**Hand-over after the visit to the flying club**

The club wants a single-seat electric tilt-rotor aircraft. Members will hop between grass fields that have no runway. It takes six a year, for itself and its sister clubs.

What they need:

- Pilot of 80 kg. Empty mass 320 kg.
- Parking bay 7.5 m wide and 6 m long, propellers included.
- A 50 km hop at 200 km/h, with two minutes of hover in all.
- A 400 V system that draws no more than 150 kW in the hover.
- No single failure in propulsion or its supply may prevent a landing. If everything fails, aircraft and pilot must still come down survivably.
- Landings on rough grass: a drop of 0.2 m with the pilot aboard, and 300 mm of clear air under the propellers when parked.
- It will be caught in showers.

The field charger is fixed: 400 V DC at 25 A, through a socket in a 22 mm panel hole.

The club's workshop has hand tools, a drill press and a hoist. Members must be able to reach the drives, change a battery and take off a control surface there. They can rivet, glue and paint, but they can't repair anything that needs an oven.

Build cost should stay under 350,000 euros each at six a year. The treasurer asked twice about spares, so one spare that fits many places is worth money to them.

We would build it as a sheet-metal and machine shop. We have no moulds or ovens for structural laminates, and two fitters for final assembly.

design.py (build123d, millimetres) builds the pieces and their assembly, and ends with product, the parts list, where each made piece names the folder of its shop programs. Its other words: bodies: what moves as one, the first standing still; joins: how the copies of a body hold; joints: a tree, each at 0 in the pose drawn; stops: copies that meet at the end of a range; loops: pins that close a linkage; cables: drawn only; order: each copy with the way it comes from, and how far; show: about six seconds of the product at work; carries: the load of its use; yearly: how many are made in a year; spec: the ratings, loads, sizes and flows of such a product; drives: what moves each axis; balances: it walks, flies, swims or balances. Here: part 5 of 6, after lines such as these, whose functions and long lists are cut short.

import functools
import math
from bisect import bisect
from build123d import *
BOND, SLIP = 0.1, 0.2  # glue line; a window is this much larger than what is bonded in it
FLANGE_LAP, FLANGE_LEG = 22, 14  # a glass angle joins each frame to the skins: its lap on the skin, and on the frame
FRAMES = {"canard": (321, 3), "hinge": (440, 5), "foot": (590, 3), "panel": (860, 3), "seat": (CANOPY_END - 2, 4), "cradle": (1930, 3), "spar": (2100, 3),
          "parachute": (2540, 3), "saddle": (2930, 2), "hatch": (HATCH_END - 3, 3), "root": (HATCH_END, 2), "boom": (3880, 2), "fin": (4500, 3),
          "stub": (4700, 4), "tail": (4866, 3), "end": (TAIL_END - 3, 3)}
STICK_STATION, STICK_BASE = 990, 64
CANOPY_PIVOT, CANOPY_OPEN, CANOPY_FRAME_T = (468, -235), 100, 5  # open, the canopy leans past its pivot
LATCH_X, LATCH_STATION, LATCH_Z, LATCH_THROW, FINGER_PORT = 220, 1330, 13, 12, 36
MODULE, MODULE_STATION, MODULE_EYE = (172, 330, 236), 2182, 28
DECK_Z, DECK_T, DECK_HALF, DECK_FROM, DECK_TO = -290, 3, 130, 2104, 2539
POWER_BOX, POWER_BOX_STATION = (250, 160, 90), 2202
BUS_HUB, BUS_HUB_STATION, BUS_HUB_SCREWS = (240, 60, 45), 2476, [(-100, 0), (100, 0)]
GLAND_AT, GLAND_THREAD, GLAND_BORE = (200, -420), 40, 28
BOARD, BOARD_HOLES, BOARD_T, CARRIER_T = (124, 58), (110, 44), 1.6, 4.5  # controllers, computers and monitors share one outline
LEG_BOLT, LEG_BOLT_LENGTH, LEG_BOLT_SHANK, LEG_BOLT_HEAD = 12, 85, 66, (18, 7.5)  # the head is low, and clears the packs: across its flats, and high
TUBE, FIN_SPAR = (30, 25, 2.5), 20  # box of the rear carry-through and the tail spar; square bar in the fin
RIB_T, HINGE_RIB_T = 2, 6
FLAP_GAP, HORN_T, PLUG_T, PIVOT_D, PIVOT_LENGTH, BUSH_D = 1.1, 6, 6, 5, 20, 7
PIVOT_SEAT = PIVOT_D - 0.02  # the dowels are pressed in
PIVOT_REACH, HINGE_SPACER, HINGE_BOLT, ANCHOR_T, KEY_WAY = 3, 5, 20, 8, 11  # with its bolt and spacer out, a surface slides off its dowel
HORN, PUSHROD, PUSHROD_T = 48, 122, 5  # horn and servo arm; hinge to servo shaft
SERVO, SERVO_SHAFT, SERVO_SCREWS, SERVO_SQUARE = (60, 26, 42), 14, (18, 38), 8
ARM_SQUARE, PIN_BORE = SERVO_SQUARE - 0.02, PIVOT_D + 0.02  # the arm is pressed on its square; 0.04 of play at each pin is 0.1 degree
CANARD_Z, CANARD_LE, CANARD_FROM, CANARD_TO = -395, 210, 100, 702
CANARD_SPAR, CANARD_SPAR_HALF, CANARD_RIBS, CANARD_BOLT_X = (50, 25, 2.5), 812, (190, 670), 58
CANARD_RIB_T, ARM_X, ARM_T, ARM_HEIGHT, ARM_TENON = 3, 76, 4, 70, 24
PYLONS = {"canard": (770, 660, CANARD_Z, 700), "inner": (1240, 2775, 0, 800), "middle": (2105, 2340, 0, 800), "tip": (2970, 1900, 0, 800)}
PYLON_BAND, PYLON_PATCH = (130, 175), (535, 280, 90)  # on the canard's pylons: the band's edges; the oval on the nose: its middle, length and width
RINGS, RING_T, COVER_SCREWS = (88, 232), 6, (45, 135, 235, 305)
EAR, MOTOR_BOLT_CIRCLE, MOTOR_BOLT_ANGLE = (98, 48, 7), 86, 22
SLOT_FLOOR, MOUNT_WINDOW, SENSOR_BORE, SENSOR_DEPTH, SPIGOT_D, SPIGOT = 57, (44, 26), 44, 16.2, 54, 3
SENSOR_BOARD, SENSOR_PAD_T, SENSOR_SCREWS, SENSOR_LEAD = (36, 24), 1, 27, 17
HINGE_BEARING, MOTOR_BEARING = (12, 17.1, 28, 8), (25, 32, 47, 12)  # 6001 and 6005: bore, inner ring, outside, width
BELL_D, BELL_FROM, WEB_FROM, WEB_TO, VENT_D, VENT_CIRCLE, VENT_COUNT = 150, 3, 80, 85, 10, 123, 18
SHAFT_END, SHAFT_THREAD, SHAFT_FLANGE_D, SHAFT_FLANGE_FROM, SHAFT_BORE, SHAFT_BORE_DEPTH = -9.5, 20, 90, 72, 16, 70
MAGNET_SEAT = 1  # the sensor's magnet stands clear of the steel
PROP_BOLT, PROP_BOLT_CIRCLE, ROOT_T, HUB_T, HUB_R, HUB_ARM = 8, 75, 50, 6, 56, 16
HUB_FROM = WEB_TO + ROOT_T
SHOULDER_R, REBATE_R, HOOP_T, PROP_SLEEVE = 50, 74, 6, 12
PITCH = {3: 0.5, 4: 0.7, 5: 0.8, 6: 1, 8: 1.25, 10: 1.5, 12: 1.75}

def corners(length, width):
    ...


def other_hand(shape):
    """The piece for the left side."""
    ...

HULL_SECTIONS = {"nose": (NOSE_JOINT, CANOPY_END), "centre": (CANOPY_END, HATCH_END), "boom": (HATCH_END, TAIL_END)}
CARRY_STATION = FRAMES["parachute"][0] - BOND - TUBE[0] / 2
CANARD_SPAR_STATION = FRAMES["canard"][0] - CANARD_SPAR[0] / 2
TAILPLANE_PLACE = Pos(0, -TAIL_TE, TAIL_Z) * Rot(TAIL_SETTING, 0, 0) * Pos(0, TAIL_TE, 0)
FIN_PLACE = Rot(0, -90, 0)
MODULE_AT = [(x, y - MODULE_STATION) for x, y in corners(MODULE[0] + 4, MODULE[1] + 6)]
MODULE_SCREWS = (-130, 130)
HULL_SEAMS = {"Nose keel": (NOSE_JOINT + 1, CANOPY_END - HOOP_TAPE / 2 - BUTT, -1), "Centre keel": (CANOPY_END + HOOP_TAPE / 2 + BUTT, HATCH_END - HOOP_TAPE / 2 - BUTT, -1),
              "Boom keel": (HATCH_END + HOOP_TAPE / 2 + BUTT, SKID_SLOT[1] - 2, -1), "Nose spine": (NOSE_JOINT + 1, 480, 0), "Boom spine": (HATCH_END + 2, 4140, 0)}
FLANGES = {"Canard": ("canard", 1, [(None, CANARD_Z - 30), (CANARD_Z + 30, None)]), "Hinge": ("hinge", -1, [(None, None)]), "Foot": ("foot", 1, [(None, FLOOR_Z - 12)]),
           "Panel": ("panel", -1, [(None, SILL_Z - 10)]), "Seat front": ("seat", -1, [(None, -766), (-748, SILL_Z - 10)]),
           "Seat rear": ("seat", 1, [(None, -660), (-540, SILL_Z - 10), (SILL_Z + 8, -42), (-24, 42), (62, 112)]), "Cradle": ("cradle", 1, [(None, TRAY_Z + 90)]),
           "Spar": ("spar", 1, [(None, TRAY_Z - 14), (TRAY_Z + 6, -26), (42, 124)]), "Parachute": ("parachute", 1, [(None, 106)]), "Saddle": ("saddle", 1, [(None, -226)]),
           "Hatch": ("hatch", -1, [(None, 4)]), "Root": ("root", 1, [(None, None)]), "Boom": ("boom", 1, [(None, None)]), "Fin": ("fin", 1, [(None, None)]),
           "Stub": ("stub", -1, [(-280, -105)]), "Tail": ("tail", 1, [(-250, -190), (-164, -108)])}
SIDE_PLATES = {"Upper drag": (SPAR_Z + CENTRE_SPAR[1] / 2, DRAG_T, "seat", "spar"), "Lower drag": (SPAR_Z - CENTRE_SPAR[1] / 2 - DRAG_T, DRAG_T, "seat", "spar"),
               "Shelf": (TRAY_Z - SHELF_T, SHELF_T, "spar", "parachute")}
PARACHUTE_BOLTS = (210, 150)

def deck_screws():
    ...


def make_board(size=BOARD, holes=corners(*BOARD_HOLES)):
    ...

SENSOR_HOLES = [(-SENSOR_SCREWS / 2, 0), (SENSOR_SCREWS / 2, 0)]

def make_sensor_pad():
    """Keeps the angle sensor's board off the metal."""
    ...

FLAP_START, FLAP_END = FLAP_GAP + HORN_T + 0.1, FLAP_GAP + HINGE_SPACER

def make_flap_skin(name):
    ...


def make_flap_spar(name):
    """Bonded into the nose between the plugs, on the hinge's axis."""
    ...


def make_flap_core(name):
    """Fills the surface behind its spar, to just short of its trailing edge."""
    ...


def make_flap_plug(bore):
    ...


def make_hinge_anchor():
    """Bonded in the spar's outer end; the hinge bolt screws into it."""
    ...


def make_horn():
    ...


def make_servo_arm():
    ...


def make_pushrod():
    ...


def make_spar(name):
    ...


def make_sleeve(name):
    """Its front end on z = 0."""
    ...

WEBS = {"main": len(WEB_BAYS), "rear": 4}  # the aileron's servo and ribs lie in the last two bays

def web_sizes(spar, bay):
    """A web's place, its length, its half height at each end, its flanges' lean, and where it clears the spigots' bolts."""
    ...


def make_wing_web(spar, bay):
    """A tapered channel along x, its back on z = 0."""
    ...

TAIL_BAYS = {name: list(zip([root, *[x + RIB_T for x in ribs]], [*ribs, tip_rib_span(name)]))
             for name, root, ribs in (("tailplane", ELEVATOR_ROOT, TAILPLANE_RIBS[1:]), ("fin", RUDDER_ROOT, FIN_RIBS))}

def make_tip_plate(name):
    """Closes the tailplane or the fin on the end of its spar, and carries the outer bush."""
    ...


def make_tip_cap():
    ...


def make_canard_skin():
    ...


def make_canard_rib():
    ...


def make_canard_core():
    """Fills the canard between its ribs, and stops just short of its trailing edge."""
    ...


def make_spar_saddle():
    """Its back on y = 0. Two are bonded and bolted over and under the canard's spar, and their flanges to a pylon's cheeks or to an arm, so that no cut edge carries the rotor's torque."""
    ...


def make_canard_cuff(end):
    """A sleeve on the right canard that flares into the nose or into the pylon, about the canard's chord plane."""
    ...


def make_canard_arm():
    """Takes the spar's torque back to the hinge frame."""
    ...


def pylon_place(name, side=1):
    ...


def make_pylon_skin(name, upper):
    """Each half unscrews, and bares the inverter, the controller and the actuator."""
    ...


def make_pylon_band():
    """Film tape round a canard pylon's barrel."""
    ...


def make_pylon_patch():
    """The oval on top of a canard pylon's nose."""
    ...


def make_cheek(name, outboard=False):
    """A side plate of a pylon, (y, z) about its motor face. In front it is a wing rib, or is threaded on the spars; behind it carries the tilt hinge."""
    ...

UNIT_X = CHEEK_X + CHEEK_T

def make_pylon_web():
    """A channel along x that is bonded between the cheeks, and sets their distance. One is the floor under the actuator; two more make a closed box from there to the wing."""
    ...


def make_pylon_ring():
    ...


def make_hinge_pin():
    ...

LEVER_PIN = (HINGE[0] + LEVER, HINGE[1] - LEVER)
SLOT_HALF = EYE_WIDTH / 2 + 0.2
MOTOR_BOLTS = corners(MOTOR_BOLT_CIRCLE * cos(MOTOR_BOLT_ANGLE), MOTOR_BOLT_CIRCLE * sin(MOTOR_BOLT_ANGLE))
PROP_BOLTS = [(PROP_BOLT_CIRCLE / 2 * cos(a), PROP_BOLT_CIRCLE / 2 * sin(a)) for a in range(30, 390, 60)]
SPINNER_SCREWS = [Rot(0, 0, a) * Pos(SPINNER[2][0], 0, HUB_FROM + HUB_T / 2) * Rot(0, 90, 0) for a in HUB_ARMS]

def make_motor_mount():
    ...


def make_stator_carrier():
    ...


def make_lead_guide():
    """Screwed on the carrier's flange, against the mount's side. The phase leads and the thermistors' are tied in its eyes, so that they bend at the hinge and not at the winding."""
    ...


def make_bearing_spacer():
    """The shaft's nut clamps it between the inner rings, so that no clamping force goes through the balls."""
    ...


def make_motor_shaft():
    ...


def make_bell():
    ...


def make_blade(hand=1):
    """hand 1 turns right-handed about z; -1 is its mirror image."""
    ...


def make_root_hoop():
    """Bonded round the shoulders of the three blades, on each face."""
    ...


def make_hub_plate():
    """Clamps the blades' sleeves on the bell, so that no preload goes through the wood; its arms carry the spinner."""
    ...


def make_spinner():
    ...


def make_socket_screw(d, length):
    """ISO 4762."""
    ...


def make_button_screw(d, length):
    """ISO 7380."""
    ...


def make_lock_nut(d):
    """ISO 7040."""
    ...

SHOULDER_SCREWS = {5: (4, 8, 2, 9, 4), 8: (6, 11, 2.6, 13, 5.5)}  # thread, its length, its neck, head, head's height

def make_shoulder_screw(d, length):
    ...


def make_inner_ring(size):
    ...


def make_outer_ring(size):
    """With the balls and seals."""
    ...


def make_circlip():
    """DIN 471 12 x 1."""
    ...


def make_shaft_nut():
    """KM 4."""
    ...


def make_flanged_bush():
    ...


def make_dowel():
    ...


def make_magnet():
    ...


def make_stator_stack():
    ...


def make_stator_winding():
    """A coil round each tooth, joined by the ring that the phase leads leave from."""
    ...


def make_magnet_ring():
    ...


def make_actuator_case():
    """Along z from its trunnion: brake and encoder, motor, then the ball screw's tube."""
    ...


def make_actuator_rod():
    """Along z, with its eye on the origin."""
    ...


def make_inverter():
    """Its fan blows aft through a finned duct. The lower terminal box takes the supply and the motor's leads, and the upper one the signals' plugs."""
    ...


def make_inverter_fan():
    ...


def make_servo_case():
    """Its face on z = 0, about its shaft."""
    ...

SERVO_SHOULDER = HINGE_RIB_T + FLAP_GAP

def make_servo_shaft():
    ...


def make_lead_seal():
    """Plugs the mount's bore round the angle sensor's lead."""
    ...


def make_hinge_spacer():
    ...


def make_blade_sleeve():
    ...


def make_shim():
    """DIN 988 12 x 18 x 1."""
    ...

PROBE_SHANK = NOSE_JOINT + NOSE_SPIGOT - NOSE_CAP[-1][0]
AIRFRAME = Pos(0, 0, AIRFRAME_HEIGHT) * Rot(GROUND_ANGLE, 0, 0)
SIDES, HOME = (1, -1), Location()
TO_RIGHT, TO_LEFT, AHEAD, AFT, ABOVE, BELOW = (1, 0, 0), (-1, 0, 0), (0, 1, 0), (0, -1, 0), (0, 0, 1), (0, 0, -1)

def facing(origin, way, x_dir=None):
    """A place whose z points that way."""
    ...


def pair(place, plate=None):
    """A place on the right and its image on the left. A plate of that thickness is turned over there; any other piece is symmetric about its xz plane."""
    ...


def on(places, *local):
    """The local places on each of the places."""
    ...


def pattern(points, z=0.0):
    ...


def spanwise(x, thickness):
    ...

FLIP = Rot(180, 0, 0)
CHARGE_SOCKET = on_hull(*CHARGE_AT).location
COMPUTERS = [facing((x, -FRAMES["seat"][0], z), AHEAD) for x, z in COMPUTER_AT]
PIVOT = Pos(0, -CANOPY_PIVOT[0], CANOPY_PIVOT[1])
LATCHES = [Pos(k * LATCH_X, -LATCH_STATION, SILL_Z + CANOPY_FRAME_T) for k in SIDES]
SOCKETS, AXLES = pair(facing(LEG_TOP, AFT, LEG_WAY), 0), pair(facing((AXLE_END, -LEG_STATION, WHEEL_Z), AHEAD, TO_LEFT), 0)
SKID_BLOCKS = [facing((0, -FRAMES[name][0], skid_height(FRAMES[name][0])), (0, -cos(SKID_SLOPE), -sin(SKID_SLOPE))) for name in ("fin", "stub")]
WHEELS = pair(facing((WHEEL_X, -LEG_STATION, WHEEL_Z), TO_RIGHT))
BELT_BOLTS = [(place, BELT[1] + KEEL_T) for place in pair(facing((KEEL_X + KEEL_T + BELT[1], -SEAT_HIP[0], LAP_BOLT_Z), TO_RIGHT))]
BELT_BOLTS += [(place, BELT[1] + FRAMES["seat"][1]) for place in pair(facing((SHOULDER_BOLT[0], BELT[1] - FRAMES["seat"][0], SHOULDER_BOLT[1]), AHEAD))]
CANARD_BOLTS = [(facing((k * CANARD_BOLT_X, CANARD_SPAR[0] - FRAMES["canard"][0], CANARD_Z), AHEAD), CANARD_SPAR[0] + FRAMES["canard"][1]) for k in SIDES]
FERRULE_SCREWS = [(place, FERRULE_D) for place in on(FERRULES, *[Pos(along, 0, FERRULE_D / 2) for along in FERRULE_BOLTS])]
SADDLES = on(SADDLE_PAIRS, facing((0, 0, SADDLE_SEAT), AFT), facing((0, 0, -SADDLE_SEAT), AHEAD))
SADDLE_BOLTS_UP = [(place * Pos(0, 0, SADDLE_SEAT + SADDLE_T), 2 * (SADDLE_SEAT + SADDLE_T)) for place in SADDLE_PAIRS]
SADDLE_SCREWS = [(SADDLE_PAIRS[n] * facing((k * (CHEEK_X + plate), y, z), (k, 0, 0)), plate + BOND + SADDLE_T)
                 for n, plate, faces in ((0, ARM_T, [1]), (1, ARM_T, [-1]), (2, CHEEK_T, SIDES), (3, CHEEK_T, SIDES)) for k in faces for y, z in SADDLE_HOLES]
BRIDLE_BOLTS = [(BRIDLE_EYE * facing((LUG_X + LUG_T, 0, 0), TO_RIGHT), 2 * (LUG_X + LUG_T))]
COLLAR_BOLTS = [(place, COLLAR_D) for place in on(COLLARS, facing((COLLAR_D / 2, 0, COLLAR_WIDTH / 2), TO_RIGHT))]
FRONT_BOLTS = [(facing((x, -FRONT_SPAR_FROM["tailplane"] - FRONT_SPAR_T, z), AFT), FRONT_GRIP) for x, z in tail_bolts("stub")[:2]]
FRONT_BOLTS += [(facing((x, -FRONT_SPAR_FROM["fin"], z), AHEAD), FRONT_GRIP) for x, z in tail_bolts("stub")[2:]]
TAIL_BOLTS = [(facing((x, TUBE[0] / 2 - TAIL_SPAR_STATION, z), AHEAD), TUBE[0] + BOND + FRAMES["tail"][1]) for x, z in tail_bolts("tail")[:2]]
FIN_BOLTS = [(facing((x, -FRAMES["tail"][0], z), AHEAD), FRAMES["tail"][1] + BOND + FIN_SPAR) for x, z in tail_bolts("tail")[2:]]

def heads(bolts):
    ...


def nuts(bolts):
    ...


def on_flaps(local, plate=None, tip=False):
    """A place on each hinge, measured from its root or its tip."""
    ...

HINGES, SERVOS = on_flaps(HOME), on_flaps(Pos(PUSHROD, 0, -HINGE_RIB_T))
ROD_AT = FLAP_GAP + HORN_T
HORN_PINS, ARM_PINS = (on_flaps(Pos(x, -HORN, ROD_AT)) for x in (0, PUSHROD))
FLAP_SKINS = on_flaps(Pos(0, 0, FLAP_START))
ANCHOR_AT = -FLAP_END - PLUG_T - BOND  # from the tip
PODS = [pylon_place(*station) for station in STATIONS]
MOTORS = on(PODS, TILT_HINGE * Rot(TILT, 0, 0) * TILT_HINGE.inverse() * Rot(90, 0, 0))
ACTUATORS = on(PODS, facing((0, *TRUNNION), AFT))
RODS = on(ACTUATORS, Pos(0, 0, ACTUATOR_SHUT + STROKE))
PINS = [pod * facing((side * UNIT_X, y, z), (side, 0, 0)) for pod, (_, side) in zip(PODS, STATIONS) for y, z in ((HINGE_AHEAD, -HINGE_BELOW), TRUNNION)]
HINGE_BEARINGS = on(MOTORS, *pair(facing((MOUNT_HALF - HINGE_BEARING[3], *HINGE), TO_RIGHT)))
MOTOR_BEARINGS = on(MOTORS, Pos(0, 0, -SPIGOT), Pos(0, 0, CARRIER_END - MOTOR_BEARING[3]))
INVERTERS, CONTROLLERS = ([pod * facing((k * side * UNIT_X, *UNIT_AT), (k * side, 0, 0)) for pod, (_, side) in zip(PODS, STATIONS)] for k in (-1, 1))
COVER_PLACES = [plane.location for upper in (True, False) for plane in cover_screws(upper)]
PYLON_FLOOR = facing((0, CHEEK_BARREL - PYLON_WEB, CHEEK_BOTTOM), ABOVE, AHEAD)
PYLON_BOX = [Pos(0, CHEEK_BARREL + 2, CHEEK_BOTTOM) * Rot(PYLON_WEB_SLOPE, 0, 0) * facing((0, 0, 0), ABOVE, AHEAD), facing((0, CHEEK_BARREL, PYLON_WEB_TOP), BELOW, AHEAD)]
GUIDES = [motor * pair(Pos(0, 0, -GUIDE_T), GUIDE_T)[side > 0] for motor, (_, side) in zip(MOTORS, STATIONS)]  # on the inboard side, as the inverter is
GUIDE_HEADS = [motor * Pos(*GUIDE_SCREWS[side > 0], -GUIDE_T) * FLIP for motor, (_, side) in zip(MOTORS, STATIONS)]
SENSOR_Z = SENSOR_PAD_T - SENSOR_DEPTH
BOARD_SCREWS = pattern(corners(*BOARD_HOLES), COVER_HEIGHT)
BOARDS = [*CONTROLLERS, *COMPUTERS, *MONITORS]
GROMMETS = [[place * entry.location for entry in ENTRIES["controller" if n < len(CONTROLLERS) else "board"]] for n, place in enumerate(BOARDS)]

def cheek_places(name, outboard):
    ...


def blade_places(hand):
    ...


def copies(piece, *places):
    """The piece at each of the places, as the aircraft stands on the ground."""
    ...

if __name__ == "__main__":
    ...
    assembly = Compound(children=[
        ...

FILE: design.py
        *copies(make_wing_web("tailplane", 1), *on([TAILPLANE_PLACE], *pair(web_sizes("tailplane", 1)[0]))),  # Second tailplane web
        *copies(make_wing_web("fin", 0), FIN_PLACE * web_sizes("fin", 0)[0]),  # First fin web
        *copies(make_wing_web("fin", 1), FIN_PLACE * web_sizes("fin", 1)[0]),  # Second fin web
        *copies(make_wing_web("fin", 2), FIN_PLACE * web_sizes("fin", 2)[0]),  # Third fin web
        *copies(make_tip_plate("tailplane"), *on_flaps(HOME, HINGE_RIB_T, tip=True)[2:4]),  # Tailplane tip plate
        *copies(make_tip_plate("fin"), on_flaps(HOME, HINGE_RIB_T, tip=True)[4]),  # Fin tip plate
        *copies(make_tip_cap(), *on_flaps(Pos(0, 0, HINGE_RIB_T + 0.1), tip=True)[2:]),  # Tip cap
        *copies(make_flap_skin("aileron"), *FLAP_SKINS[:2]),  # Aileron
        *copies(make_flap_skin("elevator"), *FLAP_SKINS[2:4]),  # Elevator
        *copies(make_flap_skin("rudder"), FLAP_SKINS[4]),  # Rudder
        *copies(make_flap_spar("aileron"), *on(FLAP_SKINS[:2], Pos(0, 0, PLUG_T + BOND))),  # Aileron spar
        *copies(make_flap_spar("elevator"), *on(FLAP_SKINS[2:4], Pos(0, 0, PLUG_T + BOND))),  # Elevator spar
        *copies(make_flap_spar("rudder"), FLAP_SKINS[4] * Pos(0, 0, PLUG_T + BOND)),  # Rudder spar
        *copies(make_flap_core("aileron"), *on(FLAP_SKINS[:2], Pos(0, 0, PLUG_T + BOND))),  # Aileron core
        *copies(make_flap_core("elevator"), *on(FLAP_SKINS[2:4], Pos(0, 0, PLUG_T + BOND))),  # Elevator core
        *copies(make_flap_core("rudder"), FLAP_SKINS[4] * Pos(0, 0, PLUG_T + BOND)),  # Rudder core
        *copies(make_flap_plug(PIVOT_SEAT), *FLAP_SKINS),  # Flap plug
        *copies(make_flap_plug(PIN_BORE), *on_flaps(Pos(0, 0, -FLAP_END - PLUG_T), tip=True)),  # Flap end plug
        *copies(make_hinge_anchor(), *on_flaps(Pos(0, 0, ANCHOR_AT - ANCHOR_T), tip=True)),  # Hinge anchor
        *copies(make_hinge_spacer(), *on_flaps(Pos(0, 0, -FLAP_END), tip=True)),  # Hinge spacer
        *copies(make_shoulder_screw(PIVOT_D, HINGE_BOLT), *on_flaps(Pos(0, 0, ANCHOR_AT), tip=True)),  # Hinge bolt
        *copies(make_horn(), *on_flaps(Pos(0, 0, FLAP_GAP), HORN_T)),  # Horn
        *copies(make_dowel(), *on_flaps(Pos(0, 0, -PIVOT_REACH))),  # Flap pivot
        *copies(make_flanged_bush(), *HINGES, *on_flaps(FLIP, tip=True)),  # Flap bush
        *copies(make_servo_case(), *SERVOS),  # Servo case
        *copies(make_servo_shaft(), *SERVOS),  # Servo shaft
        *copies(make_socket_screw(4, 12), *on(SERVOS, *[Pos(along, 0, HINGE_RIB_T) for along in SERVO_SCREWS])),  # Servo screw
        *copies(make_servo_arm(), *on_flaps(Pos(PUSHROD, 0, FLAP_GAP), HORN_T)),  # Servo arm
        *copies(make_button_screw(4, 10), *on_flaps(Pos(PUSHROD, 0, ROD_AT))),  # Arm screw
        *copies(make_pushrod(), *on_flaps(Pos(0, -HORN, ROD_AT + 0.5), PUSHROD_T)),  # Pushrod
        *copies(make_shoulder_screw(5, 6), *HORN_PINS, *ARM_PINS),  # Pushrod pin
        *copies(make_spar("canard"), Pos(0, -CANARD_SPAR_STATION, CANARD_Z)),  # Canard spar
        *copies(make_canard_arm(), *on([Pos(0, 0, CANARD_Z)], *spanwise(ARM_X, ARM_T))),  # Canard arm
        *copies(make_sleeve("canard"), *heads(CANARD_BOLTS)),  # Canard sleeve
        *copies(make_socket_screw(8, 65), *heads(CANARD_BOLTS)),  # Canard bolt
        *copies(make_lock_nut(8), *nuts(CANARD_BOLTS)),  # Canard nut
        *copies(make_spar_saddle(), *SADDLES),  # Spar saddle
        *copies(make_socket_screw(6, 40), *heads(SADDLE_BOLTS_UP)),  # Saddle bolt
        *copies(make_socket_screw(6, 16), *heads(SADDLE_SCREWS)),  # Saddle screw
        *copies(make_lock_nut(6), *nuts(SADDLE_SCREWS + SADDLE_BOLTS_UP)),  # Saddle nut
        *copies(make_canard_core(), *on([Pos(0, 0, CANARD_Z)], *spanwise(CANARD_RIBS[0] + CANARD_RIB_T + BOND, CANARD_RIBS[1] - CANARD_RIBS[0] - CANARD_RIB_T - SLIP))),  # Canard core
        *copies(make_canard_rib(), *[Pos(0, 0, CANARD_Z) * place for x in CANARD_RIBS for place in spanwise(x, CANARD_RIB_T)]),  # Canard rib
        *copies(make_canard_skin(), *on([Pos(0, 0, CANARD_Z)], *spanwise(CANARD_FROM, CANARD_TO - CANARD_FROM))),  # Canard skin
        *copies(make_canard_cuff("root"), Pos(0, 0, CANARD_Z)),  # Right canard cuff
        *copies(other_hand(make_canard_cuff("root")), Pos(0, 0, CANARD_Z)),  # Left canard cuff
        *copies(make_canard_cuff("tip"), *pair(Pos(0, 0, CANARD_Z), 0)),  # Pylon cuff
        *copies(make_cheek("canard"), *cheek_places("canard", False), *cheek_places("canard", True)),  # Canard cheek
        *copies(make_cheek("inner", False), *cheek_places("inner", False)),  # Inner inboard cheek
        *copies(make_cheek("inner", True), *cheek_places("inner", True)),  # Inner outboard cheek
        *copies(make_cheek("middle", False), *cheek_places("middle", False)),  # Middle inboard cheek
        *copies(make_cheek("middle", True), *cheek_places("middle", True)),  # Middle outboard cheek
        *copies(make_cheek("tip", False), *cheek_places("tip", False)),  # Tip inboard cheek
        *copies(make_cheek("tip", True), *cheek_places("tip", True)),  # Tip outboard cheek
        *copies(make_pylon_web(), *on(PODS, PYLON_FLOOR), *on(PODS[2:], *PYLON_BOX)),  # Pylon web
        *copies(make_pylon_skin("canard", True), pylon_place("canard")),  # Right canard pylon top
        *copies(other_hand(make_pylon_skin("canard", True)), pylon_place("canard", -1)),  # Left canard pylon top
        *copies(make_pylon_skin("canard", False), pylon_place("canard")),  # Right canard pylon bottom
        *copies(other_hand(make_pylon_skin("canard", False)), pylon_place("canard", -1)),  # Left canard pylon bottom
        *copies(make_pylon_skin("inner", True), pylon_place("inner")),  # Right inner pylon top
        *copies(other_hand(make_pylon_skin("inner", True)), pylon_place("inner", -1)),  # Left inner pylon top
        *copies(make_pylon_skin("inner", False), pylon_place("inner")),  # Right inner pylon bottom
        *copies(other_hand(make_pylon_skin("inner", False)), pylon_place("inner", -1)),  # Left inner pylon bottom
        *copies(make_pylon_skin("middle", True), pylon_place("middle")),  # Right middle pylon top
        *copies(other_hand(make_pylon_skin("middle", True)), pylon_place("middle", -1)),  # Left middle pylon top
        *copies(make_pylon_skin("middle", False), pylon_place("middle")),  # Right middle pylon bottom
        *copies(other_hand(make_pylon_skin("middle", False)), pylon_place("middle", -1)),  # Left middle pylon bottom
        *copies(make_pylon_skin("tip", True), pylon_place("tip")),  # Right tip pylon top
        *copies(other_hand(make_pylon_skin("tip", True)), pylon_place("tip", -1)),  # Left tip pylon top
        *copies(make_pylon_skin("tip", False), pylon_place("tip")),  # Right tip pylon bottom
        *copies(other_hand(make_pylon_skin("tip", False)), pylon_place("tip", -1)),  # Left tip pylon bottom
        *copies(make_pylon_band(), *on(PODS[:2], facing((0, PYLON_BAND[0], 0), AHEAD))),  # Pylon band
        *copies(make_pylon_patch(), *PODS[:2]),  # Pylon patch
        *copies(make_pylon_ring(), *on(PODS, *[facing((0, y + RING_T, 0), AFT) for y in RINGS])),  # Pylon ring
        *copies(make_button_screw(3, 8), *on(PODS, *COVER_PLACES)),  # Pylon screw
        *copies(make_inverter(), *INVERTERS),  # Inverter
        *copies(make_inverter_fan(), *INVERTERS),  # Inverter fan
        *copies(make_socket_screw(3, 8), *on(INVERTERS, *pattern(corners(*BOARD_HOLES), 5))),  # Inverter screw
        *copies(make_board(), *on(CONTROLLERS, Pos(0, 0, CARRIER_T))),  # Tilt controller
        *copies(make_socket_screw(3, 35), *on(CONTROLLERS, *BOARD_SCREWS)),  # Controller screw
        *copies(make_actuator_case(), *ACTUATORS),  # Actuator case

        *copies(make_actuator_rod(), *RODS),  # Actuator rod
        *copies(make_hinge_pin(), *PINS),  # Hinge pin
        *copies(make_circlip(), *on(PINS, Pos(0, 0, -2 * UNIT_X - 1.2))),  # Circlip
        *copies(make_shim(), *on(HINGE_BEARINGS, Pos(0, 0, HINGE_BEARING[3]))),  # Hinge shim
        *copies(make_inner_ring(HINGE_BEARING), *HINGE_BEARINGS),  # Hinge inner ring
        *copies(make_outer_ring(HINGE_BEARING), *HINGE_BEARINGS),  # Hinge outer ring
        *copies(make_motor_mount(), *MOTORS),  # Motor mount
        *copies(make_shoulder_screw(8, 25), *on(MOTORS, facing((-SLOT_HALF, *LEVER_PIN), TO_RIGHT))),  # Lever pin
        *copies(make_sensor_pad(), *on(MOTORS, Pos(0, 0, -SENSOR_DEPTH))),  # Sensor pad
        *copies(make_lead_seal(), *on(MOTORS, Pos(0, SENSOR_LEAD, -SENSOR_DEPTH - 6.4))),  # Lead seal
        *copies(make_board(SENSOR_BOARD, SENSOR_HOLES), *on(MOTORS, Pos(0, 0, SENSOR_Z))),  # Angle sensor
        *copies(make_button_screw(3, 8), *on(MOTORS, *pattern(SENSOR_HOLES, SENSOR_Z + BOARD_T))),  # Sensor screw
        *copies(make_stator_carrier(), *MOTORS),  # Stator carrier
        *copies(make_socket_screw(6, 16), *on(MOTORS, *on(pattern(MOTOR_BOLTS, -EAR[2]), FLIP))),  # Motor screw
        *copies(make_lead_guide(), *GUIDES),  # Lead guide
        *copies(make_button_screw(3, 10), *GUIDE_HEADS),  # Guide screw
        *copies(make_stator_stack(), *MOTORS),  # Stator stack
        *copies(make_stator_winding(), *MOTORS),  # Stator winding
        *copies(make_inner_ring(MOTOR_BEARING), *MOTOR_BEARINGS),  # Motor inner ring
        *copies(make_outer_ring(MOTOR_BEARING), *MOTOR_BEARINGS),  # Motor outer ring
        *copies(make_bearing_spacer(), *MOTORS),  # Bearing spacer
        *copies(make_motor_shaft(), *MOTORS),  # Motor shaft
        *copies(make_shaft_nut(), *on(MOTORS, FLIP * Pos(0, 0, SPIGOT))),  # Shaft nut
        *copies(make_magnet(), *on(MOTORS, FLIP * Pos(0, 0, -SHAFT_END - MAGNET_SEAT))),  # Sensor magnet
        *copies(make_bell(), *MOTORS),  # Bell
        *copies(make_magnet_ring(), *MOTORS),  # Magnet ring
        *copies(make_blade(1), *blade_places(1)),  # Right-hand blade
        *copies(make_blade(-1), *blade_places(-1)),  # Left-hand blade
        *copies(make_root_hoop(), *on(MOTORS, Pos(0, 0, WEB_TO), Pos(0, 0, HUB_FROM - HOOP_T))),  # Root hoop
        *copies(make_blade_sleeve(), *on(MOTORS, *pattern(PROP_BOLTS, WEB_TO))),  # Blade sleeve
        *copies(make_hub_plate(), *on(MOTORS, Pos(0, 0, HUB_FROM))),  # Hub plate
        *copies(make_socket_screw(PROP_BOLT, 70), *on(MOTORS, *pattern(PROP_BOLTS, HUB_FROM + HUB_T))),  # Propeller bolt
        *copies(make_spinner(), *MOTORS),  # Spinner
        *copies(make_button_screw(3, 8), *on(MOTORS, *SPINNER_SCREWS)),  # Spinner screw
    ])


# ================================================================ the product
def spot(place, *at):
    return [round(v, 3) for v in (AIRFRAME * place * Pos(*at or (0, 0, 0))).position]


def way(place, *along):
    return [round(v, 6) for v in ((AIRFRAME * place * Pos(*along)).position - (AIRFRAME * place).position).normalized()]


def each(name, count, k=0):
    """The k-th set of that many copies."""
    return [f"{name}-{k * count + n + 1}" for n in range(count)]


def one(name, k=0):
    return f"{name}-{k + 1}"


def made(material, finish, *names, **more):
    return {name: {"folder": name.lower().replace(" ", "_").replace("-", "_"), "material": material, "finish": finish, **more} for name in names}


def standard(size, *names):
    return {name: {"bought": size} for name in names}


def unit(name, material, finish, grams, threads=(), **more):
    return {"bought": name, "material": material, "finish": finish, "grams": grams, "threads": list(threads), **more}


def thread(male, d, start, end, pitch=None):
    return {"male": male, "d": d, "pitch": pitch or PITCH[d], "from": list(start), "to": list(end)}


def taps(d, points, start, end):
    return [thread(False, d, (x, y, start), (x, y, end)) for x, y in points]


def shoulder_screw(d, length, grams):
    size, reach, neck, _, _ = SHOULDER_SCREWS[d]
    return unit(f"shoulder screw {d} x {length}, M{size}, {'ISO 7379, ' * (d > 5)}12.9", "alloy steel 12.9", "blackened steel", grams, [thread(True, size, (0, 0, -neck), (0, 0, -reach))])


SHEET, PLATE, STRONG, STEEL = "aluminium 5052-H32", "aluminium 6061-T6", "aluminium 7075-T6", "alloy steel 42CrMo4"
WHITE, BLACK, BARE = "white paint", "black paint", "aluminium"
HAND_NAMES = ("Right", "Left")
FLAP_NAMES = ["right aileron", "left aileron", "right elevator", "left elevator", "rudder"]
SERVO_COVERS = [f"{name.capitalize()} servo cover" for name in FLAP_NAMES]
CHEEKS = [f"{name.title()} {face} cheek" for name in list(PYLONS)[1:] for face in ("inboard", "outboard")]
WING_RIB_NAMES = ("Inner wing rib", "Middle wing rib", "Outer wing rib")
ACTUATOR = "linear actuator 28 V 60 W, brushless, ball screw of 3 mm lead, 100 mm stroke, 2 kN, 2.4 kN peak, 17 mm/s, with power-off brake and absolute encoder"
SERVO_UNIT = "servo actuator 28 V 20 W, brushless, 10 N m, 16 N m peak, 100 deg/s, with output encoder"
MOTOR_KIT = "frameless outer-rotor motor 145 x 44, 18 slots, 20 poles, 400 V, 45 N m, 62 N m peak, 5500 rpm, 32 kW peak, with winding thermistors"
WHEEL_UNIT = "pneumatic wheel 210 x 60 with sealed bearings, bore 30"
INVERTER_UNIT = "silicon-carbide motor inverter 400 V 100 A, 98.5 %, sealed, with ducted fins and 28 V fan (0.24 K/W), terminal boxes, CAN, encoder and thermistor inputs and safe torque off"
LATCH_UNIT = "slide bolt 8 mm, with a ball detent at each end of its travel"
WEB_NAMES = {spar: [f"{bay} {spar} web" for bay in ("First", "Second", "Third", "Fourth", "Fifth", "Sixth")[:count]]
             for spar, count in {**WEBS, **{name: len(bays) for name, bays in TAIL_BAYS.items()}}.items()}
FLAP_SPARS = [*each("Aileron spar", 2), *each("Elevator spar", 2), "Rudder spar-1"]
FLAP_CORES = [name.replace("spar", "core") for name in FLAP_SPARS]
TAPE_GRAMS = {"Nose keel": 76, "Centre keel": 63, "Boom keel": 68, "Nose spine": 20, "Boom spine": 42, "Cockpit hoop": 84, "Boom hoop": 89, "Fin": 88, "Fin root": 43,
              **{f"{hand} {seam}": grams for hand in HAND_NAMES for seam, grams in (("shoulder", 19), ("joint", 53), ("wing", 109), ("tailplane", 73), ("shoulder root", 88), ("tailplane root", 48))}}
FLANGE_GRAMS = {"Canard": 28, "Hinge": 38, "Foot": 12, "Panel": 43, "Seat front": 46, "Seat rear": 55, "Cradle": 26, "Spar": 61, "Parachute": 63, "Saddle": 36, "Hatch": 47, "Root": 56, "Boom": 37, "Fin": 22, "Stub": 11, "Tail": 7, "Upper drag": 15, "Lower drag": 15, "Shelf": 22}
CORE_GRAMS = {**{f"{hand} {name}": grams for hand in ("Right", "Left") for name, grams in (("upper shoulder", 249), ("lower shoulder", 172), ("upper wing", 607), ("lower wing", 482), ("upper tailplane", 141), ("lower tailplane", 141), ("fin", 193))},
              "Aileron": 20, "Elevator": 27, "Rudder": 32, "Canard": 56}

PIECES = {
    **made(SHEET, WHITE, *[f"{hand} {part} skin" for part in HULL_SECTIONS for hand in HAND_NAMES], "Service hatch", "Parachute cover", "Left fin skin", "Right fin skin",
           "Canard skin", "Aileron", "Elevator", "Rudder", *SERVO_COVERS,
           *[f"{hand} {face} {panel} skin" for panel in ("shoulder", "wing", "tailplane") for face in ("upper", "lower") for hand in HAND_NAMES],
           *[f"{hand} {name} pylon {half}" for name in PYLONS for half in ("top", "bottom") for hand in HAND_NAMES]),
    **made(PLATE, BARE, *[f"{name.title()} frame" for name in FRAMES if name not in ("seat", "end")], "Sill", "Keel beam", "Floor", "Deck", "Canopy frame", "Canopy hoop", "Gooseneck", "Pivot block",
           "Inner shoulder rib", "Outer shoulder rib", "Joint rib", *WING_RIB_NAMES, "Inner tailplane rib", "Outer tailplane rib", "Lower fin rib", "Upper fin rib", "Canard rib",
           "Pylon ring", "Flap plug", "Pushrod", "Centre spar", "Root spar", "Tip spar", "Carry-through", "Rear spar", "Tail spar", "Canard spar", "Canard arm", "Spar sleeve", "Canard sleeve",
           "Front hatch bow", "Rear hatch bow", "Ledge", "Latch post", "Bridle spool", "Tail sleeve", "Aileron spar", "Elevator spar", "Rudder spar",
           "Tray shelf", "Tailplane tip rib", "Fin tip rib", "Flap end plug", "Hinge anchor", "Skid block"),
    **made(PLATE, WHITE, "End frame", "Aileron servo rib", "Aileron end rib", "Elevator servo rib", "Rudder servo rib", "Tailplane tip plate", "Fin tip plate", "Horn"),
    **made(SHEET, BARE, "Seat", "Battery tray", "Pylon web", "Spar saddle", *sum(WEB_NAMES.values(), [])),
    **made(STRONG, BARE, "Canard cheek", *CHEEKS, "Motor mount", "Hub plate", "Knee spigot", "Step spigot", "Fin spar", "Yoke", "Leg socket", "Servo arm",
           "Seat frame", "Bridle lug", "Tailplane front spar", "Fin front spar", "Upper drag plate", "Lower drag plate", "Root hoop"),
    **made(STRONG, "black anodised aluminium", "Stator carrier"),
    **made(STRONG, BLACK, "Bell", "Leg ferrule"),
    **made(STEEL, "blackened steel", "Hinge pin", "Bearing spacer", "Skid shoe"),
    **made(STEEL, "blackened steel", "Motor shaft", threads=[thread(True, SHAFT_THREAD, (0, 0, SHAFT_END), (0, 0, -3.5), 1)]),
    **made(STEEL, BLACK, "Axle"),
    **made("ASA", "white plastic", "Nose cap", "Tip cap", "Right canard cuff", "Left canard cuff", "Pylon cuff"),
    **made("ASA", "black plastic", "Board carrier"), **made("PC", "clear", "Board cover", "Controller cover"), **made("aluminium 5052-H32", "black anodised aluminium", "Spinner"),
    **made("acrylic", "#23282d plastic", "Canopy"),
    **made("acetal (POM)", "black plastic", "Sensor pad", "Lead guide"),
    **made("beech", BLACK, "Right-hand blade", "Left-hand blade"),
    **made("FR4", "green plastic", "Flight computer", "Battery monitor", "Tilt controller", "Angle sensor"),
    **standard("ISO4762 M3x8", "Inverter screw"), **standard("ISO4762 M4x10", "Stick screw", "Display screw", "Deck screw", "Ledge screw", "Backup screw"), **standard("ISO4762 M4x12", "Servo screw"),
    **standard("ISO4762 M4x25", "Gooseneck screw"), **standard("ISO4762 M6x16", "Motor screw", "Pivot block screw", "Saddle screw"), **standard("ISO4762 M8x70", "Propeller bolt"),
    **standard("ISO4762 M6x20", "Front spar bolt"), **standard("ISO4762 M6x35", "Fin spar bolt"), **standard("ISO4762 M6x45", "Tail spar bolt"), **standard("ISO4762 M6x55", "Collar screw"),
    **standard("ISO4762 M8x16", "Module screw", "Parachute screw"), **standard("ISO4762 M8x20", "Harness bolt", "Skid screw"), **standard("ISO4762 M8x65", "Canard bolt"),
    **standard("ISO4762 M12x65", "Bridle bolt"), **standard("ISO4762 M12x80", "Spar bolt"),
    **standard("ISO4762 M3x35", "Board screw", "Controller screw"), **standard("ISO4762 M6x40", "Saddle bolt"), **standard("ISO4762 M6x65", "Ferrule bolt"), **standard("ISO4762 M12x110", "Drag bolt"),
    **standard("ISO7380 M3x8", "Sensor screw", "Receiver screw", "Pylon screw", "Spinner screw"),
    **standard("ISO7380 M3x10", "Latch screw", "Guide screw"), **standard("ISO7380 M4x10", "Arm screw"), **standard("ISO7040 M6", "Collar nut", "Tail nut", "Ferrule nut", "Saddle nut"),
    **standard("ISO7040 M8", "Harness nut", "Canard nut", "Probe nut"), **standard("ISO7040 M12", "Leg nut", "Spar nut", "Bridle nut", "Drag nut"),
    **standard("ISO2338 5x20", "Flap pivot"), **standard("MAGNET 6x3", "Sensor magnet"),
    **standard("BEARING 6001", "Hinge inner ring", "Hinge outer ring"), **standard("BEARING 6005", "Motor inner ring", "Motor outer ring"),
    "Pushrod pin": shoulder_screw(5, 6, 3.4), "Canopy pivot": shoulder_screw(8, 10, 11), "Lever pin": shoulder_screw(8, 25, 17), "Hinge bolt": shoulder_screw(PIVOT_D, HINGE_BOLT, 5.6),
    **{f"{seam} tape": unit(f"glass tape, two plies laid wet in epoxy, for the {seam.lower()} seam", "glass fabric", WHITE, grams) for seam, grams in TAPE_GRAMS.items()},
    **{f"{name} flange": unit(f"glass tape 36 wide, two plies laid wet in epoxy, for the {name.lower()} flange", "glass fabric", "#c9cfa8 plastic", grams) for name, grams in FLANGE_GRAMS.items()},
    **{f"{name} core": unit(f"rigid PMI core foam, 32 kg/m3, supplied cut to shape for the {name.lower()} core", "PMI foam", "#efe9d8 plastic", grams) for name, grams in CORE_GRAMS.items()},
    "Pylon band": unit("glass-cloth adhesive tape, 45 wide", "glass fabric", WHITE, 20), "Pylon patch": unit("glass cloth, two plies laid wet in epoxy, oval 280 x 90", "glass fabric", WHITE, 19),
    "Leg": unit("pultruded glass-epoxy rod 50, 1000 MPa in bending, cut to 618, taper-ground to 40 and cross-drilled", "glass-fibre epoxy", BLACK, 2010),
    "Skid": unit("pultruded glass-epoxy rod 32, 1000 MPa in bending, cut to length and taper-ground to 20", "glass-fibre epoxy", BLACK, 880),
    "Leg bolt": unit("aircraft hexagon bolt M12 x 85, 1100 MPa, with a plain shank of 66", "alloy steel", "zinc steel", 90,
                     [thread(True, LEG_BOLT, (0, 0, -LEG_BOLT_SHANK), (0, 0, -LEG_BOLT_LENGTH))]),
    "Blade sleeve": unit("spacer sleeve 12 x 8.4 x 50, aluminium 7075", "aluminium", "aluminium", 8.1), "Hinge spacer": unit("spacer sleeve 10 x 5.2 x 5, PA6", "PA6", "white plastic", 0.33),
    "Cover seal": unit("closed-cell foam sealing tape 2 x 1.5, self-adhesive", "foam", "black rubber", 0.22), "Grommet": unit("membrane grommet for an 8 mm hole, cable 3 to 5, EPDM", "rubber", "black rubber", 0.33),
    "Lead seal": unit("cable seal 9 x 6 for a 3 mm lead, silicone", "silicone", "black rubber", 0.39),
    "Hatch screw": unit("button-head screw M3 x 8, nylon", "PA6", "white plastic", 0.1, [thread(True, 3, (0, 0, 0), (0, 0, -8))]),
    "Flap bush": unit("flanged plain bush 5 x 7 x 5, flange 11, plastic", "filled pa6 with solid lubricant", "dark grey plastic", 0.22),
    "Hinge shim": unit("shim ring 12 x 18 x 1, steel, DIN 988", "steel strip, cold rolled", "steel", 1.1),
    "Circlip": unit("shaft circlip DIN 471 12 x 1, groove 11.5 x 1.1", "spring steel", "blackened steel", 0.5, flexible=True),
    "Shaft nut": unit("bearing lock nut KM 4, M20 x 1, self-locking", "steel", "steel", 20, [thread(False, SHAFT_THREAD, (0, 0, 0), (0, 0, 6), 1)]),
    "Axle collar": unit("shaft collar DIN 705 B 30 x 45 x 16, cross-drilled", "steel", "blackened steel", 105),
    "Wheel hub": unit(WHEEL_UNIT, "aluminium", "dark grey paint", 650), "Tyre": unit(WHEEL_UNIT, "rubber", "black rubber", 700),
    "Stator stack": unit(MOTOR_KIT, "electrical steel", "dark grey paint", 1710), "Stator winding": unit(MOTOR_KIT, "copper", "copper", 1090),
    "Magnet ring": unit(MOTOR_KIT, "steel and neodymium magnets", "steel", 980),
    "Inverter": unit(INVERTER_UNIT, "aluminium", "black anodised aluminium", 560), "Inverter fan": unit(INVERTER_UNIT, "PA6", "black plastic", 45),
    "Actuator case": unit(ACTUATOR, "aluminium", "dark grey paint", 750), "Actuator rod": unit(ACTUATOR, "stainless steel", "chrome", 150),
    "Servo case": unit(SERVO_UNIT, "aluminium", "black anodised aluminium", 190, taps(4, [(along, 0) for along in SERVO_SCREWS], 0, -9)),
    "Servo shaft": unit(SERVO_UNIT, "stainless steel", "steel", 21, taps(4, [(0, 0)], SERVO_SHOULDER + HORN_T - 0.2, SERVO_SHOULDER + HORN_T - 11)),
    # A pack's 288 cells of 70 g and 18 Wh are 20 of its 28 kg, and 7 of its 13.4 litres.
    "Battery module": unit("lithium-ion battery pack 400 V 15 Ah, 5.2 kWh, 250 A up to 80 C and 360 A for 10 s, 96s3p of tabless 21700 power cells of 5 Ah, 90 A and 7 milliohms, "
                           "in a sealed, fire-lined case with burst-disc vent, with 250 A fuse, latching isolating contactors of 250 A with 28 V coils, cell monitors and thermistors",
                           "aluminium", "aluminium", 28000, taps(8, [(0, along) for along in MODULE_SCREWS], 0, 20) + taps(3, corners(*BOARD_HOLES), MODULE[2], MODULE[2] - 8)),
    "Power box": unit("high-voltage distribution box 400 V 700 A, with four fused battery inputs of 250 A, each with a latching contactor, its own driver and precharge, eight 100 A fuses, "
                      "fused charge and converter outlets, insulation monitor, service plug, two 28 V and CAN lanes, two-channel trip and arming inputs, and ports for the battery monitors",
                      "aluminium", "dark grey paint", 4000, taps(4, corners(POWER_BOX[0] - 30, POWER_BOX[1] - 30), 0, 10)),
    "Converter": unit("DC-DC converter 400 V to 28 V 800 W", "aluminium", "black anodised aluminium", 1100, taps(4, [(0, -55), (0, 55)], 0, 10)),
    "Bus hub": unit("dual-lane 28 V 60 A distribution unit and CAN hub, with three diode-ORed inputs, a latching master disconnect in each lane, and fused outlets that each have an isolated CAN port",
                    "aluminium", "black anodised aluminium", 900, taps(4, BUS_HUB_SCREWS, 0, 10)),
    "Backup battery": unit("lithium iron phosphate battery 26 V 4.5 Ah, 40 A, in a sealed case with its charger", "aluminium", "dark grey paint", 1200),
    "Gland": unit("cable gland M40x1.5 with multi-hole fire-stop insert", "aluminium", "aluminium", 55, [thread(True, GLAND_THREAD, (0, 0, 0), (0, 0, -12), 1.5)]),
    "Gland nut": unit("round lock nut M40x1.5 for a cable gland", "aluminium", "aluminium", 11, [thread(False, GLAND_THREAD, (0, 0, 0), (0, 0, 6), 1.5)]),
    "Parachute": unit("whole-aircraft parachute for 475 kg, in its canister with rocket, mechanical igniter and 60 kN bridle", "aluminium", "orange paint", 12500, taps(8, corners(*PARACHUTE_BOLTS), 0, 20)),
    "Receiver": unit("satellite receiver with antenna and magnetometer, 28 V 2 W, CAN", "PC", "black plastic", 60),
    "Display": unit("flight display 7 inch, 28 V 8 W, CAN", "aluminium", "black plastic", 500, taps(4, corners(*BOARD_HOLES), 0, 10)),
    "Stick": unit("force-sensing control stick, three axes, two channels, 28 V, CAN", "aluminium", "black plastic", 650, taps(4, corners(STICK_BASE - 14, STICK_BASE - 14), 0, 10)),
    "Stop button": unit("emergency stop button 22 mm, 40 mm head, twist release, 2 NO", "PA6", "red plastic", 60, [thread(True, 22, (0, 0, 0), (0, 0, -13), 1.5)]),
    "Arming switch": unit("key switch 22 mm, two positions, 2 NO", "PA6", "black plastic", 70, [thread(True, 22, (0, 0, 0), (0, 0, -13), 1.5)]),
    "Master switch": unit("rotary switch 22 mm, two positions, pull to turn, 2 changeover contacts", "PA6", "black plastic", 60, [thread(True, 22, (0, 0, 0), (0, 0, -13), 1.5)]),
    "Stop guard": unit("guard collar 60 x 46 for a 22 mm emergency stop button", "PA6", "yellow plastic", 24),
    "Climb lever": unit("force-sensing lever on a 22 mm bush, one axis, with a proportional thumb rocker, two channels, 28 V, CAN", "aluminium", "black plastic", 160, [thread(True, 22, (0, 0, 0), (0, 0, -13), 1.5)]),
    "Parachute switch": unit("guarded parachute handle 22 mm, with sheathed pull cable and 2 NO contacts", "PA6", "yellow plastic", 60, [thread(True, 22, (0, 0, 0), (0, 0, -13), 1.5)]),
    "Charge socket": unit("touch-proof panel socket 22 mm, 500 V 25 A, with interlock contact and cap", "PA6", "black plastic", 50, [thread(True, 22, (0, 0, 0), (0, 0, -13), 1.5)]),
    "Harness": unit("four-point seat harness, 44 mm webbing, with rotary buckle and bolt-on end plates", "fabric", "black fabric", 900),
    "Switch nut": unit("slotted round panel nut M22x1.5, 28 wide, 3.5 thick, brass", "brass", "nickel", 7, [thread(False, 22, (0, 0, 0), (0, 0, 3.5), 1.5)]),
    "Probe": unit("pitot-static probe 10 x 220 with air-data sensor, 28 V, CAN", "stainless steel", "steel", 90, [thread(True, 8, (0, 0, 3 - PROBE_SHANK), (0, 0, -PROBE_SHANK - 14))]),
    "Cushion": unit("seat cushion 300 x 290 x 35, energy-absorbing foam", "foam", "dark grey fabric", 300), "Headrest": unit("head cushion 150 x 130 x 45", "foam", "dark grey fabric", 70),
    "Latch case": unit(LATCH_UNIT, "aluminium", "black anodised aluminium", 50, taps(3, [(0, -18), (0, 18)], 0, 7.5)),
    "Latch bolt": unit(LATCH_UNIT, "stainless steel", "steel", 35),
}


def bond(copy, *others, how="glue"):
    return [[copy, other, how] for other in others]


def put(names, place, along, travel):
    return {"put": [names] if isinstance(names, str) else names, "from": way(place, *along), "travel": travel}


def lead_in(names, *moves, place=HOME):
    """Straight moves in the airframe, or along the axes of a place, from the piece's own place outward."""
    return {"put": [names] if isinstance(names, str) else names, "path": [[round(v * Vector(move).length, 3) for v in way(place, *move)] for move in moves]}


def group(name, *work):
    return {"group": name, "steps": list(work)}


def first(*names):
    return {"put": list(names)}


def bolted(bolts, screws, lock_nuts, travel):
    return [step for (place, _), screw, nut in zip(bolts, screws, lock_nuts) for step in (put(screw, place, ABOVE, travel), put(nut, place, BELOW, 20))]


def wound(name):
    return {"put": [name], "in_place": "wound"}


def hinge(name, on_body, moves, place, at=(0, 0, 0), axis=ABOVE, **more):
    return {"name": name, "type": "hinge", "on": on_body, "moves": moves, "at": spot(place, *at), "axis": way(place, *axis), **more}


def cable(d, finish, *through):
    """Points are (x, y, z) in the airframe, or (body, place, (x, y, z))."""
    points = [p if isinstance(p[0], str) else ("airframe", HOME, p) for p in through]
    return {"d": d, "finish": finish, "through": [[body, spot(place, *at)] for body, place, at in points]}


# Glue is epoxy on etched and primed metal.
# The seams of the hatch and the pylons are sealed with film tape, and the parachute cover and the servos' covers are held by tape and a sealant that peels
# Every metal screw that has no lock nut is set with thread-locker, and those of the boards' covers have sealant under their heads
BODIES, JOINS, JOINTS, LOOPS, DRIVES, CABLES = {"airframe": ["Seat frame-1"]}, [], [], [], [], []

# ---- fuselage
HULL_FRAMES = {"nose": ("Canard", "Hinge", "Foot", "Panel", "Seat"), "centre": ("Seat", "Cradle", "Spar", "Parachute", "Saddle", "Hatch"), "boom": ("Root", "Boom", "Fin", "Stub", "Tail", "End")}
HULL_TAPES = {"nose": ("Nose keel", "Nose spine", "Cockpit hoop"), "centre": ("Centre keel", "Cockpit hoop", "Boom hoop"), "boom": ("Boom keel", "Boom spine", "Boom hoop")}
for k, hand in enumerate(HAND_NAMES):
    for part, frames in HULL_FRAMES.items():
        JOINS += bond(f"{hand} {part} skin-1", *[f"{frame} frame-1" for frame in frames], *[f"{seam} tape-1" for seam in HULL_TAPES[part]])
    JOINS += bond("Nose cap-1", f"{hand} nose skin-1") + bond(one("Keel beam", k), f"{hand} nose skin-1", "Seat frame-1", "Panel frame-1", "Floor-1", "Seat-1")
    JOINS += bond(one("Sill", k), f"{hand} nose skin-1", f"{hand} centre skin-1", "Panel frame-1", "Seat frame-1", "Spar frame-1", one("Latch post", k))
    JOINS += bond(one("Canard arm", k), "Canard spar-1", "Canard frame-1", "Hinge frame-1", *each("Spar saddle", 2, k))
    JOINS += bond(one("Leg ferrule", k), one("Leg", k), one("Axle", k)) + bond(one("Leg socket", k), "Seat frame-1")
    BODIES[f"{hand.lower()} wheel"], BODIES[f"{hand.lower()} latch"] = [one("Wheel hub", k), one("Tyre", k)], [one("Latch bolt", k)]
    JOINTS.append(hinge(f"{hand.lower()} wheel", "airframe", f"{hand.lower()} wheel", WHEELS[k]))
JOINS += bond("Parachute cover-1", "Parachute frame-1", "Hatch frame-1") + bond("Hatch frame-1", "Root frame-1") + bond("Floor-1", "Panel frame-1", "Foot frame-1", "Hinge frame-1")
JOINS += bond("Seat-1", *each("Cushion", 2)) + bond("Seat frame-1", "Front hatch bow-1", "Headrest-1") + bond("Parachute frame-1", "Rear hatch bow-1", "Ledge-2")
JOINS += bond("Battery tray-1", "Cradle frame-1", "Spar frame-1", "Parachute frame-1") + bond("Spar frame-1", "Ledge-1")
JOINS += bond("Centre spar-1", *each("Spar sleeve", 4), *each("Bridle lug", 2)) + bond("Canard spar-1", *each("Canard sleeve", 2)) + bond("Tail spar-1", *each("Tail sleeve", 2))
JOINS += bond("Skid-1", *each("Skid block", 2), "Skid shoe-1") + bond("Stub frame-1", "Tailplane front spar-1", "Fin front spar-1")
JOINS += bond("Canard spar-1", *each("Spar saddle", len(SADDLES))) + [[carrier, seal, "glue"] for carrier, seal in zip(each("Board carrier", len(BOARDS)), each("Cover seal", len(BOARDS)))]
for name, (frame, way_of, _) in FLANGES.items():
    part = next(part for part, (start, end) in HULL_SECTIONS.items() if start < FRAMES[frame][0] + way_of * FLANGE_LAP < end)
    JOINS += bond(f"{name} flange-1", f"{frame.title()} frame-1", *[f"{hand} {part} skin-1" for hand in HAND_NAMES])
for name, plate in zip(SIDE_PLATES, ("Upper drag plate", "Lower drag plate", "Tray shelf")):
    for k, hand in enumerate(HAND_NAMES):
        JOINS += bond(one(plate, k), f"{hand} centre skin-1", f"{name} flange-1", *[f"{frame.title()} frame-1" for frame in SIDE_PLATES[name][2:]], "Battery tray-1" if name == "Shelf" else "Centre spar-1")
        JOINS += bond(f"{name} flange-1", f"{hand} centre skin-1")
JOINS += bond("Tail frame-1", "Tail spar-1", "Fin spar-1") + bond("Carry-through-1", "Parachute frame-1")
JOINS += bond("Canopy frame-1", "Canopy-1", "Canopy hoop-1") + bond("Canopy-1", "Canopy hoop-1")
BODIES["canopy"] = ["Canopy frame-1", "Canopy-1", "Canopy hoop-1", *each("Gooseneck", 2), *each("Gooseneck screw", 4), *each("Latch case", 2), *each("Latch screw", 4)]
# A hand lifts the canopy; fully open, its weight keeps it on the goosenecks' heels.
JOINTS.append(hinge("canopy", "airframe", "canopy", PIVOT, axis=TO_LEFT, range=[0, CANOPY_OPEN], holds_by="hand", after={"right latch": LATCH_THROW, "left latch": LATCH_THROW}))
JOINTS += [{"name": f"{hand.lower()} latch", "type": "slide", "on": "canopy", "moves": f"{hand.lower()} latch", "at": spot(place, 0, 0, LATCH_Z), "axis": way(place, *AHEAD),
            "range": [0, LATCH_THROW], "holds_by": [one("Latch case", k), one("Latch bolt", k)]} for k, (hand, place) in enumerate(zip(HAND_NAMES, LATCHES))]


def sill_steps(k):
    """A sill, with its control and its latch post."""
    return [put(one("Sill", k), HOME, (SIDES[k], 0, 0), 150), put(("Parachute switch-1", "Climb lever-1")[k], HOME, ABOVE, 50), put([one("Switch nut", k), one("Latch post", k)], HOME, BELOW, 50)]


def board_steps(n, board):
    """The n-th of the large boards, in its case."""
    place, pylon, name = BOARDS[n], n < len(CONTROLLERS), f"cover {n + 1}"
    cover, screws, k = ("Controller cover", "Controller screw", n) if pylon else ("Board cover", "Board screw", n - len(CONTROLLERS))
    grommets = [put(one("Grommet", m), entry, ABOVE, 8) for m, entry in enumerate(GROMMETS[n], sum(map(len, GROMMETS[:n])))]
    return [put(one("Board carrier", n), place, ABOVE, 20), put([one("Cover seal", n), board], place, ABOVE, 20), group(name, first(one(cover, k)), *grommets), put(f"@{name}", place, ABOVE, 20),
            put(each(screws, 4, k), place, ABOVE, 40)]


def saddle_screws(*numbers):
    return bolted([SADDLE_SCREWS[n] for n in numbers], *([one(name, n) for n in numbers] for name in ("Saddle screw", "Saddle nut")), 18)


def saddle_bolt(n):
    return bolted(SADDLE_BOLTS_UP[n:], [one("Saddle bolt", n)], [one("Saddle nut", len(SADDLE_SCREWS) + n)], 45)


ORDER = [
    first("Left centre skin-1"), put("Charge socket-1", CHARGE_SOCKET, ABOVE, 40), put("Switch nut-3", CHARGE_SOCKET, BELOW, 40),
    group("battery bay", first("Battery tray-1"), put("Spar frame-1", HOME, AHEAD, 280), put("Cradle frame-1", HOME, AHEAD, 110), put("Parachute frame-1", HOME, AFT, 60),
          put(each("Tray shelf", 2), HOME, BELOW, 200), put("Ledge-1", HOME, AFT, 30), put("Ledge-2", HOME, AHEAD, 30), put("Rear hatch bow-1", HOME, AHEAD, 30),
          put("Parachute-1", HOME, AFT, 30), put(each("Parachute screw", 4), HOME, AHEAD, 25),
          group("centre spar", first("Centre spar-1"), put("Bridle lug-1", HOME, TO_RIGHT, 700), put("Bridle lug-2", HOME, TO_LEFT, 700), put("Bridle spool-1", HOME, ABOVE, 50),
                *bolted(BRIDLE_BOLTS, ["Bridle bolt-1"], ["Bridle nut-1"], 70), put(each("Spar sleeve", 4), HOME, AHEAD, 60)),
          put("@centre spar", HOME, AHEAD, 30), put(each("Spar bolt", 4), HOME, AHEAD, 85), put(each("Spar nut", 4), HOME, AFT, 25), put("Carry-through-1", HOME, AHEAD, 30),
          put(each("Upper drag plate", 2), HOME, ABOVE, 30), put(each("Lower drag plate", 2), HOME, BELOW, 30), put(each("Drag bolt", 2), HOME, ABOVE, 115),
          *[lead_in(nut, (0, 0, -25), (side * 200, 0, 0)) for nut, side in zip(each("Drag nut", 2), SIDES)]),
    put("@battery bay", HOME, TO_RIGHT, 1000),
    group("cockpit", first("Seat frame-1"), put([*each("Leg socket", 2), "Front hatch bow-1"], HOME, AFT, 30), put("Yoke-1", HOME, AFT, 20),
          put([*each("Receiver", 2), *each("Gland", 2), "Headrest-1"], HOME, AHEAD, 30), *[step for k in range(3) for step in board_steps(len(CONTROLLERS) + k, one("Flight computer", k))],
          put(each("Receiver screw", 4), HOME, AHEAD, 25), put(each("Gland nut", 2), HOME, AFT, 20), put(each("Keel beam", 2), HOME, AHEAD, 30),
          put("Panel frame-1", HOME, AHEAD, 30), put("Floor-1", HOME, AHEAD, 640), put("Foot frame-1", HOME, BELOW, 20), put("Stick-1", HOME, ABOVE, 30), put(each("Stick screw", 4), HOME, BELOW, 15),
          put(["Display-1", "Master switch-1", "Arming switch-1", "Stop guard-1"], HOME, AFT, 50), put("Stop button-1", HOME, AFT, 95),
          put([*each("Display screw", 4), *each("Switch nut", 3, 1)], HOME, AHEAD, 50),
          put("Seat-1", HOME, ABOVE, 100), put(each("Cushion", 2), HOME, ABOVE, 60), {"put": ["Harness-1"], "in_place": "threaded"},
          *bolted(BELT_BOLTS, each("Harness bolt", 4), each("Harness nut", 4), 25), *sill_steps(1)),
    put("@cockpit", HOME, TO_RIGHT, 600), put(["Saddle frame-1", "Hatch frame-1"], HOME, TO_RIGHT, 520),
    put("Root frame-1", HOME, AFT, 30), put(["Left nose skin-1", "Left boom skin-1"], HOME, TO_LEFT, 320),
    group("nose", first("Nose cap-1"), put("Probe-1", HOME, AHEAD, 125), put("Probe nut-1", HOME, AFT, 20)), put("@nose", HOME, TO_RIGHT, 160),
    group("canard beam", first("Canard frame-1"), put(each("Canard arm", 2), HOME, AHEAD, 130), put("Canard spar-1", HOME, TO_RIGHT, 1000), put(each("Canard sleeve", 2), HOME, AHEAD, 55),
          put(each("Canard bolt", 2), HOME, AHEAD, 70), put(each("Canard nut", 2), HOME, AFT, 20), put(each("Spar saddle", 4)[::2], HOME, ABOVE, 30), put(each("Spar saddle", 4)[1::2], HOME, BELOW, 30),
          *saddle_screws(*range(8)), *saddle_bolt(0), *saddle_bolt(1), put("Hinge frame-1", HOME, AFT, 20), put("Pivot block-1", HOME, AFT, 30),
          put(each("Pivot block screw", 2), HOME, AHEAD, 20), *[put(one(name, k), HOME, (side, 0, 0), 30) for name in ("Gooseneck", "Canopy pivot") for k, side in enumerate(SIDES)]),
    put("@canard beam", HOME, TO_RIGHT, 1100), *sill_steps(0),

    group("skid", first("Skid-1"), put("Skid block-2", SKID_BLOCKS[0], BELOW, 270), put("Stub frame-1", SKID_BLOCKS[0], ABOVE, 520), put("Fin frame-1", SKID_BLOCKS[0], BELOW, 60),
          put("Skid block-1", SKID_BLOCKS[0], BELOW, 55), put(each("Skid screw", 4), HOME, AFT, 25), put("Skid shoe-1", SKID_BLOCKS[0], ABOVE, 40), put("Fin front spar-1", HOME, ABOVE, 200),
          put("Tailplane front spar-1", HOME, AFT, 30), *bolted(FRONT_BOLTS, each("Front spar bolt", 4), each("Tail nut", 4), 25)),
    group("tail post", first("Tail frame-1"), put("Tail spar-1", HOME, AHEAD, 30), put("Fin spar-1", HOME, AFT, 30), put(each("Tail sleeve", 2), HOME, AHEAD, 30),
          *bolted(TAIL_BOLTS + FIN_BOLTS, each("Tail spar bolt", 2) + each("Fin spar bolt", 2), each("Tail nut", 4, 1), 50)),
    put("@skid", HOME, TO_RIGHT, 800), put("@tail post", HOME, TO_RIGHT, 1200), put(["Boom frame-1", "End frame-1"], HOME, TO_RIGHT, 300),
    # The flanges are laid while the hull is open: on the left skins, and on the right against the jig's release film.
    *[wound(f"{name} flange-1") for name in (*FLANGES, *SIDE_PLATES)],
    put("Right nose skin-1", HOME, TO_RIGHT, 830), put("Right centre skin-1", HOME, TO_RIGHT, 700), put("Right boom skin-1", HOME, TO_RIGHT, 1100),
    *[put(f"{name} tape-1", HOME, BELOW if seam else ABOVE, 30) for name, (_, _, seam) in HULL_SEAMS.items()], wound("Cockpit hoop tape-1"), wound("Boom hoop tape-1"),
]
# The legs' bolts are driven from the empty battery bay. Their nuts are held from the cockpit, the upper ones through the keel beams' hand holes.
for k, side in enumerate(SIDES):
    ORDER += [group(f"leg {k + 1}", first(one("Leg ferrule", k)), put(one("Leg", k), SOCKETS[k], TO_LEFT, 90), put(one("Axle", k), SOCKETS[k], TO_RIGHT, 75),
                    *bolted(FERRULE_SCREWS[2 * k:], each("Ferrule bolt", 2, k), each("Ferrule nut", 2, k), 70)), put(f"@leg {k + 1}", SOCKETS[k], TO_RIGHT, 350),
              lead_in(each("Leg bolt", 2, k), (0, -95, 0), (0, 0, 800)), lead_in(one("Leg nut", 2 * k), (0, 85, 0), (0, 0, -80), (135 * side, 0, 0), (0, 0, 800)),
              lead_in(one("Leg nut", 2 * k + 1), (0, 85, 0), (35 * side, 0, 0), (0, 0, 800)), put(one("Axle collar", 2 * k), WHEELS[k], ABOVE, 110),
              put([one("Wheel hub", k), one("Tyre", k)], WHEELS[k], ABOVE, 90), put(one("Axle collar", 2 * k + 1), WHEELS[k], ABOVE, 30),
              *bolted(COLLAR_BOLTS[2 * k:], each("Collar screw", 2, k), each("Collar nut", 2, k), 60)]

# The packs and the deck go into the finished hull through the hatch, and come out the same way: the front packs first, which then slide forward on the tray.
for k in (1, 3, 0, 2):
    x, y = MODULE_AT[k]
    forward = MODULE[1] / 2 + 5 - (CARRY_STATION - TUBE[0] / 2) - y  # to pass the carry-through
    up, inboard = (0, 0, MODULE[2] + MODULE_EYE + 10), (-x, 0, 0)
    moves = [(0, forward, 0), up, inboard] if forward < 0 else [up, inboard, (0, forward, 0)]
    ORDER += [group(f"module {k + 1}", first(one("Battery module", k)), *board_steps(len(CONTROLLERS + COMPUTERS) + k, one("Battery monitor", k))), lead_in(f"@module {k + 1}", *moves, (0, 0, 560))]
ORDER += [put(each("Module screw", 8), HOME, BELOW, 220),
          group("deck", first("Deck-1"), put(["Power box-1", *each("Converter", 2), "Bus hub-1"], HOME, ABOVE, 30), put(each("Deck screw", len(deck_screws())), HOME, BELOW, 15)),
          {**lead_in("@deck", (0, 34, 0), (0, 0, 520)), "turn": {"at": spot(HOME, 0, -DECK_TO, DECK_Z + DECK_T), "axis": way(HOME, *TO_RIGHT), "angle": 32}},
          put(each("Ledge screw", 2), HOME, ABOVE, 520), lead_in(each("Ledge screw", 2, 1), (0, 0, 90), (0, 45, 0), (0, 0, 430))]
